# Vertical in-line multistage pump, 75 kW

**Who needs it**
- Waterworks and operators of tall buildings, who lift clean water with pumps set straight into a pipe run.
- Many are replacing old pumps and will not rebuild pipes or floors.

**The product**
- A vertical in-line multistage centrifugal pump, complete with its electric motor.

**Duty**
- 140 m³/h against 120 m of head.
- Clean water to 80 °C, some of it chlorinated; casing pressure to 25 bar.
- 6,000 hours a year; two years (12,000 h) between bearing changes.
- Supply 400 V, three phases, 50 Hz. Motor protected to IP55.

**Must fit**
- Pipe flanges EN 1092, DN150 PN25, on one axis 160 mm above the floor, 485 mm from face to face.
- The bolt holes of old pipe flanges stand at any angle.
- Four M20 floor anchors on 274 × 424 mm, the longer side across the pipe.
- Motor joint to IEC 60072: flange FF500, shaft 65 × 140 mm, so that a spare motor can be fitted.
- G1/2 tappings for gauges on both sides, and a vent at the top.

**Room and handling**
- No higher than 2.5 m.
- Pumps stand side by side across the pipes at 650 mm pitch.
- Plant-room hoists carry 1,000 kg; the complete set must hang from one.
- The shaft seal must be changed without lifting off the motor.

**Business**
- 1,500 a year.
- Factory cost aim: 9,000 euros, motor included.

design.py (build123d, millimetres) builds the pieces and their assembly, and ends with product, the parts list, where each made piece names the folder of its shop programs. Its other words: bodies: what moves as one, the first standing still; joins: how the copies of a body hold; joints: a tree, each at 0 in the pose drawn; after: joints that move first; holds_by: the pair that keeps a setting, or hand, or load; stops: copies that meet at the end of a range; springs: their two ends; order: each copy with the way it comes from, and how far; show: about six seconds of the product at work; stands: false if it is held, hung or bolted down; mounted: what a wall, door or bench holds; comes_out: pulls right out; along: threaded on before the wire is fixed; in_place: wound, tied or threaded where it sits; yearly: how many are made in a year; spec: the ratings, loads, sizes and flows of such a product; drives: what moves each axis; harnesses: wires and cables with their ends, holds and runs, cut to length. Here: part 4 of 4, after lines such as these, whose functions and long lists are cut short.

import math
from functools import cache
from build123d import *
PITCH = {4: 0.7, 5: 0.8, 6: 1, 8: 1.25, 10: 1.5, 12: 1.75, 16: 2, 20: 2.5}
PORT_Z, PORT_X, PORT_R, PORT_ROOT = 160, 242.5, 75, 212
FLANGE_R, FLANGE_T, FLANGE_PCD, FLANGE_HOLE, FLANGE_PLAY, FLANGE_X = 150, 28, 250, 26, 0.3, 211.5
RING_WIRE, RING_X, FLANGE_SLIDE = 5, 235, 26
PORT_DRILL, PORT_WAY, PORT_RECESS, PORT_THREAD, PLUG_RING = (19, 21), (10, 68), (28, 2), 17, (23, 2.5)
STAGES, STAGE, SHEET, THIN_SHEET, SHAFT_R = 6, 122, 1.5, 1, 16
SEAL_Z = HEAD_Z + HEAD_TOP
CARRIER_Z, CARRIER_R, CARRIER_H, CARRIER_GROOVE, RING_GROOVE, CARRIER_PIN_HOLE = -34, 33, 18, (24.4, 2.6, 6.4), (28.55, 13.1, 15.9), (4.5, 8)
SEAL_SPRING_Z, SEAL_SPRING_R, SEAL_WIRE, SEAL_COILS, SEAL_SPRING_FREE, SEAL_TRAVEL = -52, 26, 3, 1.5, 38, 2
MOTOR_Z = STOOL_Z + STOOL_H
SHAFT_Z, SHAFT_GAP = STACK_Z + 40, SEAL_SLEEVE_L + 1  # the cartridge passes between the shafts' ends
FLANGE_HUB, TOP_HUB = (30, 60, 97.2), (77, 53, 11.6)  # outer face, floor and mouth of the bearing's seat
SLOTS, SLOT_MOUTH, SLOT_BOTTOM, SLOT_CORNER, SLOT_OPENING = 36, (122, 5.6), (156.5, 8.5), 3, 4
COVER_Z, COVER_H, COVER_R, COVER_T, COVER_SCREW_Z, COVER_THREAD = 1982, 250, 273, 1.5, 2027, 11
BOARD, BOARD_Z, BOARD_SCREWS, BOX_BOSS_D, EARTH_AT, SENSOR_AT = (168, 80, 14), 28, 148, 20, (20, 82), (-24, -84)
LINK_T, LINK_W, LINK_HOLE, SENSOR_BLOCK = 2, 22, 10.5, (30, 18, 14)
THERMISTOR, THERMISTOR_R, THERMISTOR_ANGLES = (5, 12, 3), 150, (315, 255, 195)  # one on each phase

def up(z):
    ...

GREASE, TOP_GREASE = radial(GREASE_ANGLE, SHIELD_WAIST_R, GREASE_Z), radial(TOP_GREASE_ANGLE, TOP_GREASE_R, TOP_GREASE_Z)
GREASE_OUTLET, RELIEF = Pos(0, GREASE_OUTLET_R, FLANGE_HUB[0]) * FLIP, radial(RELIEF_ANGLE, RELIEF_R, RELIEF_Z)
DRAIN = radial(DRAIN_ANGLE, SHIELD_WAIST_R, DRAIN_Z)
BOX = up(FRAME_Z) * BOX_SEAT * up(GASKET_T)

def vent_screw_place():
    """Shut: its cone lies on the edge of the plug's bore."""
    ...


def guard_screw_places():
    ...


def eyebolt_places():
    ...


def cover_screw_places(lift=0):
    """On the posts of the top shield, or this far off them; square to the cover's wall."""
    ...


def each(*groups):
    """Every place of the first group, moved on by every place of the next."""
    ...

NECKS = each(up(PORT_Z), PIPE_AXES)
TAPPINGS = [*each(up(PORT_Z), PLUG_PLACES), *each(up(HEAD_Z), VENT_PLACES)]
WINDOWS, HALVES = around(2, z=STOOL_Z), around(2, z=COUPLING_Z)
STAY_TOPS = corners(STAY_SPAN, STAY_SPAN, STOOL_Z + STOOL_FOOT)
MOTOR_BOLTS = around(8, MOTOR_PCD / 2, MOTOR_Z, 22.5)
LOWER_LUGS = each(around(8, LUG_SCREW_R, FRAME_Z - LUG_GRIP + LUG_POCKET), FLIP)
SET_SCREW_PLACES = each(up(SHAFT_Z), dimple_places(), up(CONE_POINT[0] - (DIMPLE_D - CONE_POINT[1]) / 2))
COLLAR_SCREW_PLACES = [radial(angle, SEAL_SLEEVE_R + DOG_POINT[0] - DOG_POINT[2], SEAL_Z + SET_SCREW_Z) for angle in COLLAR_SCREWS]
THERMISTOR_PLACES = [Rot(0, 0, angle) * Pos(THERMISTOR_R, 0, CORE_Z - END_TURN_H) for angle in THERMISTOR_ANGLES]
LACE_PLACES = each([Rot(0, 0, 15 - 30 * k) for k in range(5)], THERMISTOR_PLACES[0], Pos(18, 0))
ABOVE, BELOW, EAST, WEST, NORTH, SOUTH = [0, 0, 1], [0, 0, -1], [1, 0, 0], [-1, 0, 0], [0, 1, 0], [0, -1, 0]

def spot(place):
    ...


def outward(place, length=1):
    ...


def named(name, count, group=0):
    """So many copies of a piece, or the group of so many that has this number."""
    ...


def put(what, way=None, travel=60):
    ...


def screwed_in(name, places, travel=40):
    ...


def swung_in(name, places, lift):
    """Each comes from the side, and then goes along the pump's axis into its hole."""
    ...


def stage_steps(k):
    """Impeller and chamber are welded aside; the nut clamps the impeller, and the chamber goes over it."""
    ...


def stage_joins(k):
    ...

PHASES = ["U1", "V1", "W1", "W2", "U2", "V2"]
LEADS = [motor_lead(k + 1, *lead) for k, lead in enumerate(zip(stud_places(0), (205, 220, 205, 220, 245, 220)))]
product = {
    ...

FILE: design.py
    "joins": [
        *[join for k in range(STAGES) for join in stage_joins(k + 1)],
        *[[stud, strap, "weld"] for stud, strap in zip(named("Strap stud", 4), named("Strap", 4))],  # TIG, along both sides of the fork
        ["Stack pin-1", "Base-1", "press"],
        *[[copy, "Pump head-1", "press"] for copy in named("Stack spring", 4)],
        *[[f"{name} O-ring-1", groove, "press"] for name, groove in (("Seat", "Seal flange-1"), ("Shaft", "Seal sleeve-1"), ("Carrier", "Seal carrier-1"))],
        ["Bearing sleeve-1", "Bearing nut-1", "press"],
        *[[copy, "Seal sleeve-1", "press"] for copy in named("Drive pin", 2)],
        ["Seal ring-1", "Seal carrier-1", "glue"],
        *[[copy, shaft, "clamp"] for copy in named("Coupling half", 2) for shaft in ("Pump shaft-1", "Motor shaft-1")],
        ["Stator core-1", "Motor frame-1", "press"],
        *[[copy, "Stator winding-1", "glue"] for copy in (*named("Slot liner", SLOTS), *named("Slot wedge", SLOTS), *named("Thermistor", 3))],
        *[[copy, "Stator core-1", "glue"] for copy in named("Slot liner", SLOTS)],
        ["Rotor cage-1", "Rotor core-1", "overmould"],
        *[[copy, "Motor shaft-1", "press"] for copy in ("Rotor core-1", "Thrust bearing inner-1", "Top bearing inner-1")],
        ["Fan circlip-1", "Motor shaft-1", "clamp"],
        ["Lip seal-1", "Flange shield-1", "press"],
        ["Lip seal-2", "Top shield-1", "press"],
        *[[f"Cap seal-{k}", f"Bearing cap-{k}", "press"] for k in (1, 2)],
    ],
    "joints": [
        {"name": "shaft", "type": "hinge", "on": "frame", "moves": "rotor", "at": [0, 0, MOTOR_Z + FLANGE_HUB[1]], "axis": ABOVE},
        {"name": "seal", "type": "slide", "on": "rotor", "moves": "seal face", "at": [0, 0, SEAL_Z + CARRIER_Z], "axis": BELOW, "range": [0, SEAL_TRAVEL]},
        {"name": "vent", "type": "screw", "on": "frame", "moves": "vent screw", "at": spot(vent_screw_place()), "axis": WEST, "pitch": PITCH[8], "range": [0, 4320],
         "comes_out": True},
        *[{"name": name, "type": "turn-slide", "on": "frame", "moves": name, "at": spot(neck * up(FLANGE_X)), "axis": outward(neck), "range": [-FLANGE_SLIDE, 0],
           "holds_by": "hand"} for name, neck in zip(("inlet flange", "outlet flange"), NECKS)],
    ],
    "stops": [
        {"joint": "seal", "at": 0, "between": ["Seal ring-1", "Seal seat-1"]},
        {"joint": "seal", "at": SEAL_TRAVEL, "between": ["Seal ring-1", "Seal sleeve-1"]},
        {"joint": "vent", "at": 0, "between": ["Vent screw-1", "Vent plug-1"]},
        *[{"joint": f"{name}.slide", "at": at, "between": [f"Loose flange-{k}", other]} for k, name in ((1, "inlet flange"), (2, "outlet flange"))
          for at, other in ((0, f"Flange ring-{k}"), (-FLANGE_SLIDE, "Base-1"))],
    ],
    "springs": [{"copy": "Seal spring-1", "from": ["rotor", [0, 0, SEAL_Z + SEAL_SPRING_Z]], "to": ["seal face", [0, 0, SEAL_Z + CARRIER_Z]]}],
    "drives": [{"joint": "shaft", "by": ["Stator winding-1", "Rotor cage-1"], "rated": 241, "peak": 720, "speed": 17850, "brake": False}],
    "mounted": ["Base plate-1"],
    "stands": False,
    # Power: 400 V, three phases, 50 Hz, 128 A from the site's breaker and starter, through two M40 glands to U1, V1, W1 and the earth screw.
    # Earth: the site's conductor goes under the screw on the box's post, onto the strap that bonds the frame; both seats are bare metal.
    # Motor: three links make the delta; six leads of 16 mm2 carry 74 A each to the winding.
    # Sensors: three thermistors in series, 2.5 V from the site's tripping relay, through the M20 gland to their terminal.
    # Both harnesses are joined and laced on the loose stator, and impregnated with it. Their tails lie round the end winding while it goes
    # into the frame, and are then drawn out through the port, while both ends of the frame are open.
    "harnesses": [
        {"name": "Motor leads", "after": "Thermistor-3",
         "ends": {name: end for ends, _, _ in LEADS for name, end in ends.items()},
         "holds": {f"band{k + 1}": band for k, (_, band, _) in enumerate(LEADS)},
         "runs": [run for _, _, run in LEADS],
         "wires": [[net, f"coil{k + 1}.1", f"stud{k + 1}.1", "16 mm2 silicone black", 74] for k, net in enumerate(PHASES)]},
        {"name": "Thermistors", "after": "Thermistor-3",
         "ends": {"block": {"on": "Sensor terminal-1", "by": "ferrule", "at": spot(BOX * Pos(SENSOR_AT[0] - SENSOR_BLOCK[0] / 2, SENSOR_AT[1], BOARD_Z + 6)),
                            "out": SOUTH, "row": ABOVE, "pitch": 8, "after": "Sensor terminal screw-1"},
                  **{f"ptc{k + 1}": {"on": f"Thermistor-{k + 1}", "by": "lead", "at": spot(place), "out": outward(place), "row": outward(place * Rot(0, 90, 0)), "pitch": 1.5}
                     for k, place in enumerate(each(THERMISTOR_PLACES, Pos(0, THERMISTOR[1] / 2, -THERMISTOR[2] / 2) * Rot(-90, 0, 0)))}},
         "holds": {f"lace{k + 1}": {"by": "tape", "on": "Stator winding-1", "at": spot(place * up(-2)), "along": outward(place * Rot(90, 0, 0))}
                   for k, place in enumerate(LACE_PLACES)},
         "runs": [["block", 210, spot(BOX * Pos(-56, -76, 24)), spot(BOX * Pos(-53, -52, 4)), spot(BOX * Pos(-50, -56, -70)), "lace1"],
                  *[[f"lace{k}", 89, f"lace{k + 1}"] for k in (1, 2, 3, 4)], *[[f"lace{2 * k - 1}", 42, f"ptc{k}"] for k in (1, 2, 3)]],
         "wires": [[f"PTC{k + 1}", start, end, "AWG22 PTFE blue", 0.01]
                   for k, (start, end) in enumerate((("block.1", "ptc1.1"), ("ptc1.2", "ptc2.1"), ("ptc2.2", "ptc3.1"), ("ptc3.2", "block.2")))]},
    ],
    "order": [
        put("Base plate-1"),
        {"group": "base", "steps": [
            put("Base-1"), *screwed_in("Loose flange", NECKS), {"put": named("Flange ring", 2), "in_place": "opened"},
            *screwed_in("Plug O-ring", TAPPINGS[:4]), *screwed_in("Plug", TAPPINGS[:4]), put(["Stack pin-1", "Sleeve O-ring-1"], ABOVE)]},
        put("@base", ABOVE, 120),
        *[{"group": f"strap {k + 1}", "steps": [put(f"Strap-{k + 1}"), put(f"Strap stud-{k + 1}", ABOVE)]} for k in range(4)],
        {"group": "stack", "steps": [
            put("Pump shaft-1"), *[step for k in range(STAGES) for step in stage_steps(k + 1)], put("Outlet ring-1", ABOVE, 200),
            *[put(f"@strap {k + 1}", BELOW) for k in range(4)], put(named("Strap washer", 4), ABOVE), put(named("Strap nut", 4), ABOVE)]},
        put("@stack", ABOVE, 100),
        put("Sleeve-1", ABOVE, 920),
        {"group": "head", "steps": [
            put("Pump head-1"), put(["Sleeve O-ring-2", *named("Stack spring", 4)], BELOW), put("Plug O-ring-5", EAST), put("Plug-5", EAST),
            put("Plug O-ring-6", WEST), put("Vent plug-1", WEST), put("Vent screw-1", WEST)]},
        put("@head", ABOVE, 180),
        put(named("Staybolt", 4), ABOVE),
        put("Motor stool-1", ABOVE, 150),
        *swung_in("Staybolt washer", STAY_TOPS, 40),
        *swung_in("Staybolt nut", STAY_TOPS, 40),
        {"group": "seal face", "steps": [put("Seal carrier-1"), put(["Carrier O-ring-1", "Face O-ring-1"], ABOVE), put("Seal ring-1", ABOVE)]},
        {"group": "seal flange", "steps": [
            put("Seal flange-1"), put(["Cartridge O-ring-1", "Seat O-ring-1"], BELOW), put("Seal seat-1", BELOW),
            put(named("Setting clip", 2), ABOVE), put(named("Clip screw", 2), ABOVE)]},
        {"group": "cartridge", "steps": [
            put("Seal sleeve-1"), put("Shaft O-ring-1", BELOW), put([*named("Drive pin", 2), "Seal spring-1"], ABOVE, 100), put("@seal face", ABOVE, 100),
            put("@seal flange", ABOVE), put("Seal collar-1", ABOVE), *screwed_in("Collar screw", COLLAR_SCREW_PLACES, 13)]},
        put("@cartridge", ABOVE, 400),
        put(named("Seal screw", 4), ABOVE),
        {"group": "stator", "steps": [
            put("Stator core-1"), put(named("Slot liner", SLOTS), ABOVE, 260), {"put": ["Stator winding-1"], "in_place": "wound"},
            put(named("Slot wedge", SLOTS), ABOVE, 350), put(named("Thermistor", 3), BELOW)]},
        {"group": "wound frame", "steps": [
            put("Motor frame-1"), put("@stator", ABOVE, 480),
            *[put(what, EAST, 100) for what in (
                "Box gasket-1", "Terminal box-1", named("Box screw", 4), "Earth strap-1", named("Earth washer", 2), named("Earth lock washer", 2), named("Earth screw", 2))]]},
        *[{"group": f"cap {k}", "steps": [put(f"Bearing cap-{k}"), put(f"Cap seal-{k}", way)]} for k, way in ((1, BELOW), (2, ABOVE))],
        {"group": "cage rotor", "steps": [put("Rotor core-1"), put("Rotor cage-1", ABOVE, 300)]},
        {"group": "flange shield", "steps": [
            put("Flange shield-1"), put(["Lip seal-1", "Drain screw-1"], BELOW), put("Drain screw-2", outward(DRAIN)), put("Grease nipple-1", outward(GREASE))]},
        {"group": "top shield", "steps": [put("Top shield-1"), put("Lip seal-2", ABOVE)]},
        {"group": "board", "steps": [
            put("Terminal board-1"), put(named("Terminal stud", 6), WEST), put(named("Terminal washer", 6), EAST), put(named("Terminal nut", 6), EAST)]},
        {"group": "motor", "steps": [
            put("Motor shaft-1"), put("@cage rotor", ABOVE, 560),
            put("@cap 1", BELOW, 280), put(["Thrust bearing inner-1", "Thrust bearing outer-1"], BELOW, 260), put("Lock nut-1", BELOW, 220),
            put("@cap 2", ABOVE, 200), put(["Top bearing inner-1", "Top bearing outer-1"], ABOVE, 180),
            put("@flange shield", BELOW, 300), put(named("Bearing cap screw", 4), BELOW, 100),
            put("@wound frame", ABOVE, 680), *swung_in("Flange shield screw", LOWER_LUGS, -47),
            put("Wave spring-1", ABOVE, 140), put("@top shield", ABOVE, 200), put([*named("Top shield screw", 8), *named("Bearing cap screw", 4, 1)], ABOVE, 100),
            put(["Shaft key-1", "Fan key-1"], NORTH, 20), put(["Shaft key-2", "Fan key-2"], SOUTH, 20),
            put("Fan-1", ABOVE, 100), put("Fan circlip-1", ABOVE), put("Fan cover-1", ABOVE, 260),
            *screwed_in("Cover screw", cover_screw_places(COVER_T)), put("Grease tube-1", outward(TOP_GREASE)), put("Grease nipple-2", outward(TOP_GREASE)),
            put("Grease outlet tube-1", outward(RELIEF)), put("Grease outlet screw-1", outward(RELIEF)),
            *[put(what, EAST, 100) for what in (
                "@board", named("Board washer", 2), named("Board screw", 2), "Sensor terminal-1", "Sensor terminal screw-1", named("Terminal link", 3),
                named("Terminal washer", 6, 1), named("Terminal nut", 6, 1), "Lid gasket-1", "Terminal lid-1", named("Lid screw", 4))],
            put([*named("Power gland", 2), "Sensor gland-1"], NORTH)]},
        put("@motor", ABOVE, 180),
        *swung_in("Motor washer", MOTOR_BOLTS, 5),
        *swung_in("Motor bolt", MOTOR_BOLTS, 72),
        *swung_in("Motor nut", MOTOR_BOLTS, -40),
        # Frame, motor and pump are lifted upright with the eyebolts in two opposite upper pads, rings shimmed upright; the eyes are then stowed
        # on the terminal box's side, where they carry the motor lying down.
        *screwed_in("Eyebolt", eyebolt_places()[1::5]),
        # The pump's rotor is levered up by its pin until the coupling's ledge meets the motor's shaft; the seal is locked to it only after that.
        put("Shaft pin-1", SOUTH, 260),
        put("Coupling half-1", NORTH, 260),
        put("Coupling half-2", SOUTH, 260),
        put(named("Coupling screw", 3), NORTH, 260),
        put(named("Coupling screw", 3, 1), SOUTH, 260),
        *[{"put": [copy], "path": [outward(place, 60), [outward(place, -80)[0], 60 * side, 0], [0, 120 * side, 0]]}
          for copy, place, side in zip(named("Set screw", 3), SET_SCREW_PLACES, (1, -1, -1))],
        *[{"put": what, "path": [[0, 20 * side, 0], [0, 0, -45], [0, 120 * side, 0]]} for k, side in ((1, -1), (2, 1))
          for what in ([f"Coupling guard-{k}"], [f"Lower guard cap-{k}", f"Upper guard cap-{k}"])],
        *screwed_in("Guard screw", each(WINDOWS, guard_screw_places()), 20),
    ],
    "show": [{"move": {"vent": 1440}, "seconds": 1}, {"move": {"vent": 0}, "seconds": 1}, {"move": {"shaft": 2880}, "seconds": 4, "steady": True}],
    "spec": {
        "size": [None, None, 2236],
        "grams": 871000,
        "volts": 400, "watts": 75000, "ip": 55, "rpm": 2975,
        "mates": [*[[copy, "G1/2 port", spot(place * up(-PORT_RECESS[1])), outward(place)] for copy, place in zip(("Base-1", "Pump head-1"), TAPPINGS[::4])],
                  ["Loose flange-1", "PCD 250"], ["Loose flange-2", "PCD 250"], ["Motor stool-1", "PCD 500"]],
        "flows": [{"of": "water", "bar": 25, "in": [PORT_X - 5, 0, PORT_Z], "out": [5 - PORT_X, 0, PORT_Z], "bore": 8}],
        "loads": [{"in": "Sleeve-1", "bar": 25}, {"in": "Base-1", "bar": 25}, {"in": "Pump head-1", "bar": 25}, {"joint": "shaft", "newton_metres": 241},
                  {"on": "Pump shaft-1", "newtons": 10000, "way": BELOW, "at": [0, 0, SHAFT_Z]}],
    },
}
